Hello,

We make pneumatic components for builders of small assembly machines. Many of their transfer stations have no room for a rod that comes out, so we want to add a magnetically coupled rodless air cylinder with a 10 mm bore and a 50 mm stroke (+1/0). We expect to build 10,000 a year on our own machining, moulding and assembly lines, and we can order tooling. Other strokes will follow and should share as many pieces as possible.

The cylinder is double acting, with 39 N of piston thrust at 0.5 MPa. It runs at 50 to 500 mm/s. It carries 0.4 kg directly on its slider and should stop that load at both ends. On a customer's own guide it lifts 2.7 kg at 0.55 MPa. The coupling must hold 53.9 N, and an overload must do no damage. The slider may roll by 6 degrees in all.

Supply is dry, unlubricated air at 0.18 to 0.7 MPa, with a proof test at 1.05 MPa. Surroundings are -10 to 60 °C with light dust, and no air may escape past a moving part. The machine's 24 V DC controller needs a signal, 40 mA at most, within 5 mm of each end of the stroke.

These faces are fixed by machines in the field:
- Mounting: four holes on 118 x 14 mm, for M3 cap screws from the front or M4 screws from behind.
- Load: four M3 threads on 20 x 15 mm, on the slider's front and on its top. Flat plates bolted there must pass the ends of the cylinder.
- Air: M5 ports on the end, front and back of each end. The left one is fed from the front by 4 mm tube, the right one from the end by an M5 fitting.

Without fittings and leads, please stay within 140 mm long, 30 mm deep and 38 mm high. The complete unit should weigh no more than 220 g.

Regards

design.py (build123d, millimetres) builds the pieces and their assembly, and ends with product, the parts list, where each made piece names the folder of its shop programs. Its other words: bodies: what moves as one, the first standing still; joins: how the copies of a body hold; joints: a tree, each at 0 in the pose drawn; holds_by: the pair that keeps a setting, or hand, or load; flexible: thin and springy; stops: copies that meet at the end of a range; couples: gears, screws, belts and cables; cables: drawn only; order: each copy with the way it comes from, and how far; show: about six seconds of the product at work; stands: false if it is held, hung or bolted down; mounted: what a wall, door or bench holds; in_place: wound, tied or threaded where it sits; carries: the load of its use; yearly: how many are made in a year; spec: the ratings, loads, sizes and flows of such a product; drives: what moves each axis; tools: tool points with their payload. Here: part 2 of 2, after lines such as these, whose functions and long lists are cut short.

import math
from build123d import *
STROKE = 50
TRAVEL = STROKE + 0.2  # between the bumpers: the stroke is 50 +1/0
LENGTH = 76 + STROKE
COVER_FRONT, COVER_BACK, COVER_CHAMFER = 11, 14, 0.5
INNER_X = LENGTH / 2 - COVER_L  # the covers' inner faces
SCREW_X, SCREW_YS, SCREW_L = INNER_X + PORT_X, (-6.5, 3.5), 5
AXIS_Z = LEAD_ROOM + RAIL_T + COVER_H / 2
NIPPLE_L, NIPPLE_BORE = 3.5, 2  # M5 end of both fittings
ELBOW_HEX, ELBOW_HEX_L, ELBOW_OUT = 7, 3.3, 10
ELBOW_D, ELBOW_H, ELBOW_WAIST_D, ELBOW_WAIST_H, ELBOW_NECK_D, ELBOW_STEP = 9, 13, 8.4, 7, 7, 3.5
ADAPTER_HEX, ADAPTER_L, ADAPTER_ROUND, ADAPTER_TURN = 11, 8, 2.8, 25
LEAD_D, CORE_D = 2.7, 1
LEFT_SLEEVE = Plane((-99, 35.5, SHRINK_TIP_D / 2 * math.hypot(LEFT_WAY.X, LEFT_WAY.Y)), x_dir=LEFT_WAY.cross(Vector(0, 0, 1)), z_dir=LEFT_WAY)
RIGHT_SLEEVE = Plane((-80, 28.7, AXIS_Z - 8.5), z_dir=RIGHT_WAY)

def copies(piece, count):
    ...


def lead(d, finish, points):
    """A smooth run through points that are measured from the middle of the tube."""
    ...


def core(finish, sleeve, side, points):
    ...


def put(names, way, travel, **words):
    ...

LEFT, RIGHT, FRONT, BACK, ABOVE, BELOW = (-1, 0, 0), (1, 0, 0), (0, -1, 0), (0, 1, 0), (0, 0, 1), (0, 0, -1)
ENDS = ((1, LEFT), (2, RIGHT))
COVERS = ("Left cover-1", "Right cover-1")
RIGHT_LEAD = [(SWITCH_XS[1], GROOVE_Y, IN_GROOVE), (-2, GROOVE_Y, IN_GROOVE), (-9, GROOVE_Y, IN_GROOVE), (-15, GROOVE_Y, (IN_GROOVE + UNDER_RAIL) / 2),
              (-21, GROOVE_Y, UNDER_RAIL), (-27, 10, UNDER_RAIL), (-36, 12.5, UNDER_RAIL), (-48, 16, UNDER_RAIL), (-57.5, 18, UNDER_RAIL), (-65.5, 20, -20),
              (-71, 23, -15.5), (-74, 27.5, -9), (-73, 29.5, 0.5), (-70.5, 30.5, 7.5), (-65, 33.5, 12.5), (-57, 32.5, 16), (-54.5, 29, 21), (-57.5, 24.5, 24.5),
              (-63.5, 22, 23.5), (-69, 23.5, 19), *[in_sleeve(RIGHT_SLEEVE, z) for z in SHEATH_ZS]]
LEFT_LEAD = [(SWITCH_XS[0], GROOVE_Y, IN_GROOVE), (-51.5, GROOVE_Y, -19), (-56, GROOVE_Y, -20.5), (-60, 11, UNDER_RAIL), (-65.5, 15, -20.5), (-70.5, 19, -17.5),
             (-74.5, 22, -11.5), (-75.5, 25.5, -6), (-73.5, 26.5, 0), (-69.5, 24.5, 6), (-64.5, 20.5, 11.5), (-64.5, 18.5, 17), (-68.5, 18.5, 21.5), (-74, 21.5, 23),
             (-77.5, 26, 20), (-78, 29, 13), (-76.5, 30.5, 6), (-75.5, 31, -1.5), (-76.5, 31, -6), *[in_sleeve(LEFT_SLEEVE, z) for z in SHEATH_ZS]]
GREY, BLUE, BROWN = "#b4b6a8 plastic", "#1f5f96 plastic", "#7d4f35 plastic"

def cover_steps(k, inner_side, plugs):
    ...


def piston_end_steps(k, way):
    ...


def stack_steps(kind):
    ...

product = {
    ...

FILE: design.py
    # Supply: air at 0.18 to 0.7 MPa from the machine's five-port valve, to the elbow (left chamber) and the adapter (right chamber).
    # Rail 24 V DC, 40 mA at most, from the machine's controller: each reed switch lies between a brown core (+24 V) and a blue core (input).
    # Switch-1 (left end of the stroke) is reached by the left lead, Switch-2 (right end) by the right lead. The machine's dump valve is the stop.
    "cables": [
        lead(LEAD_D, GREY, RIGHT_LEAD),
        core(BLUE, RIGHT_SLEEVE, 1, [(-81, 28, -12), (-82, 25.5, -14), (-82, 21.5, -14), (-79, 13, -13), (-72.5, 6, -11.5), (-66, 0, -9.5)]),
        core(BROWN, RIGHT_SLEEVE, -1, [(-82, 28, -11), (-83.5, 25.5, -13), (-84, 20, -14), (-80, 12, -14), (-73.5, 8, -16), (-65, 6.5, -19)]),
        lead(LEAD_D, GREY, LEFT_LEAD),
        core(BLUE, LEFT_SLEEVE, 1, [(-102, 35, -22), (-108, 33.5, -21.5), (-115, 32, -19), (-119.5, 33, -13), (-126, 34, -5), (-132, 35, 5)]),
        core(BROWN, LEFT_SLEEVE, -1, [(-102, 36.5, -22), (-107.5, 35.5, -21.5), (-117, 34.5, -19.5), (-122.5, 35, -13), (-127, 36, -3), (-131, 35, 7.5)]),
    ],
    "order": [
        *[{"group": f"piston end {k}", "steps": piston_end_steps(k, way)} for k, way in ENDS],
        {"group": "piston", "steps": [{"put": ["@piston end 1"]}, put("Piston shaft-1", RIGHT, 10), *stack_steps("Inner"), put("@piston end 2", RIGHT, 10)]},
        *[{"group": f"bush {k}", "steps": [{"put": [f"Bush-{k}"]}, put(f"Scraper-{k}", way, 6)]} for k, way in ENDS],
        {"group": "slider", "steps": [
            {"put": ["Slider-1"]}, put("Circlip-1", LEFT, 6), put("Spacer-1", RIGHT, 40), put("@bush 1", RIGHT, 40), *stack_steps("Outer"),
            put("@bush 2", RIGHT, 15), put("Spacer-2", RIGHT, 8), put("Circlip-2", RIGHT, 6),
            put("Sensing magnet-1", BELOW, 6), put(copies("Pad", 4), BELOW, 6)]},
        {"group": "left cover", "steps": cover_steps(1, RIGHT, [("Port plug-1", BACK), ("Port plug-3", LEFT)])},
        {"group": "right cover", "steps": cover_steps(2, LEFT, [("Port plug-2", BACK), ("Port plug-4", FRONT)])},
        {"group": "rail", "steps": [{"put": ["Rail-1"]}, put("Switch-2", RIGHT, 65), put("Switch-1", LEFT, 45), put(copies("Switch screw", 2), BELOW, 8)]},
        {"put": ["Tube-1"]},
        put("@slider", LEFT, 50),
        put("@piston", LEFT, 50),  # pushed on until the stacks snap into register
        *[put(f"Attachment ring-{k}", way, 10) for k, way in ENDS],
        {"put": copies("C-ring", 2), "in_place": "opened"},
        put("@left cover", LEFT, 15),  # each cover is held still while its ring is run in, finger tight
        put("@right cover", RIGHT, 15),
        put("@rail", BELOW, 10),  # its flat deck clocks both covers, which can still turn on the tube
        put(copies("Rail screw", 4), BELOW, 14),
        put(copies("Set screw", 2), BELOW, 14),  # through the rail, once a pin spanner has tightened the rings
        put("Sealing washer-1", FRONT, 5),
        put(["Elbow stud-1", "Elbow body-1"], FRONT, 10),
        put("Sealing washer-2", RIGHT, 5),
        put("Port adapter-1", RIGHT, 10),
        {"put": copies("Lead sleeve", 2), "in_place": "threaded"},
        {"put": ["Cable tie-1"], "in_place": "tied"},
    ],
    "show": [{"move": {"stroke": TRAVEL}, "seconds": 1.5}, {"move": {"stroke": TRAVEL}, "seconds": 0.5},
             {"move": {"stroke": 0}, "seconds": 1.5}, {"move": {"stroke": 0}, "seconds": 0.5},
             {"move": {"stroke": TRAVEL}, "seconds": 1}, {"move": {"stroke": 0}, "seconds": 1}],
    "carries": [{"on": ["Slider-1"], "newtons": 4}],
    "stands": False,
    "mounted": list(COVERS),
    "spec": {
        "grams": 162,
        "volts": 24,
        "mates": [[cover, size] for cover in COVERS for size in ("M5", "M4")] + [["Slider-1", "M3"]],
        "work": [{"drive": "stroke", "by": "fluid", "out": "slider travel", "travel": STROKE, "newtons": 30, "rated": 39}],
        "loads": [{"in": "Tube-1", "bar": 10.5}, {"on": "Slider-1", "newtons": 43, "way": [1, 0, 0]}],
        "flows": [
            {"of": "air", "bar": 7, "in": [-SCREW_X, -COVER_FRONT - ELBOW_OUT, AXIS_Z + ELBOW_H], "out": [-INNER_X, 0, AXIS_Z], "bore": NIPPLE_BORE},
            {"of": "air", "bar": 7, "in": [LENGTH / 2 + ADAPTER_L - 1, 0, AXIS_Z], "out": [STROKE / 2, 0, AXIS_Z], "bore": NIPPLE_BORE},
        ],
    },
}
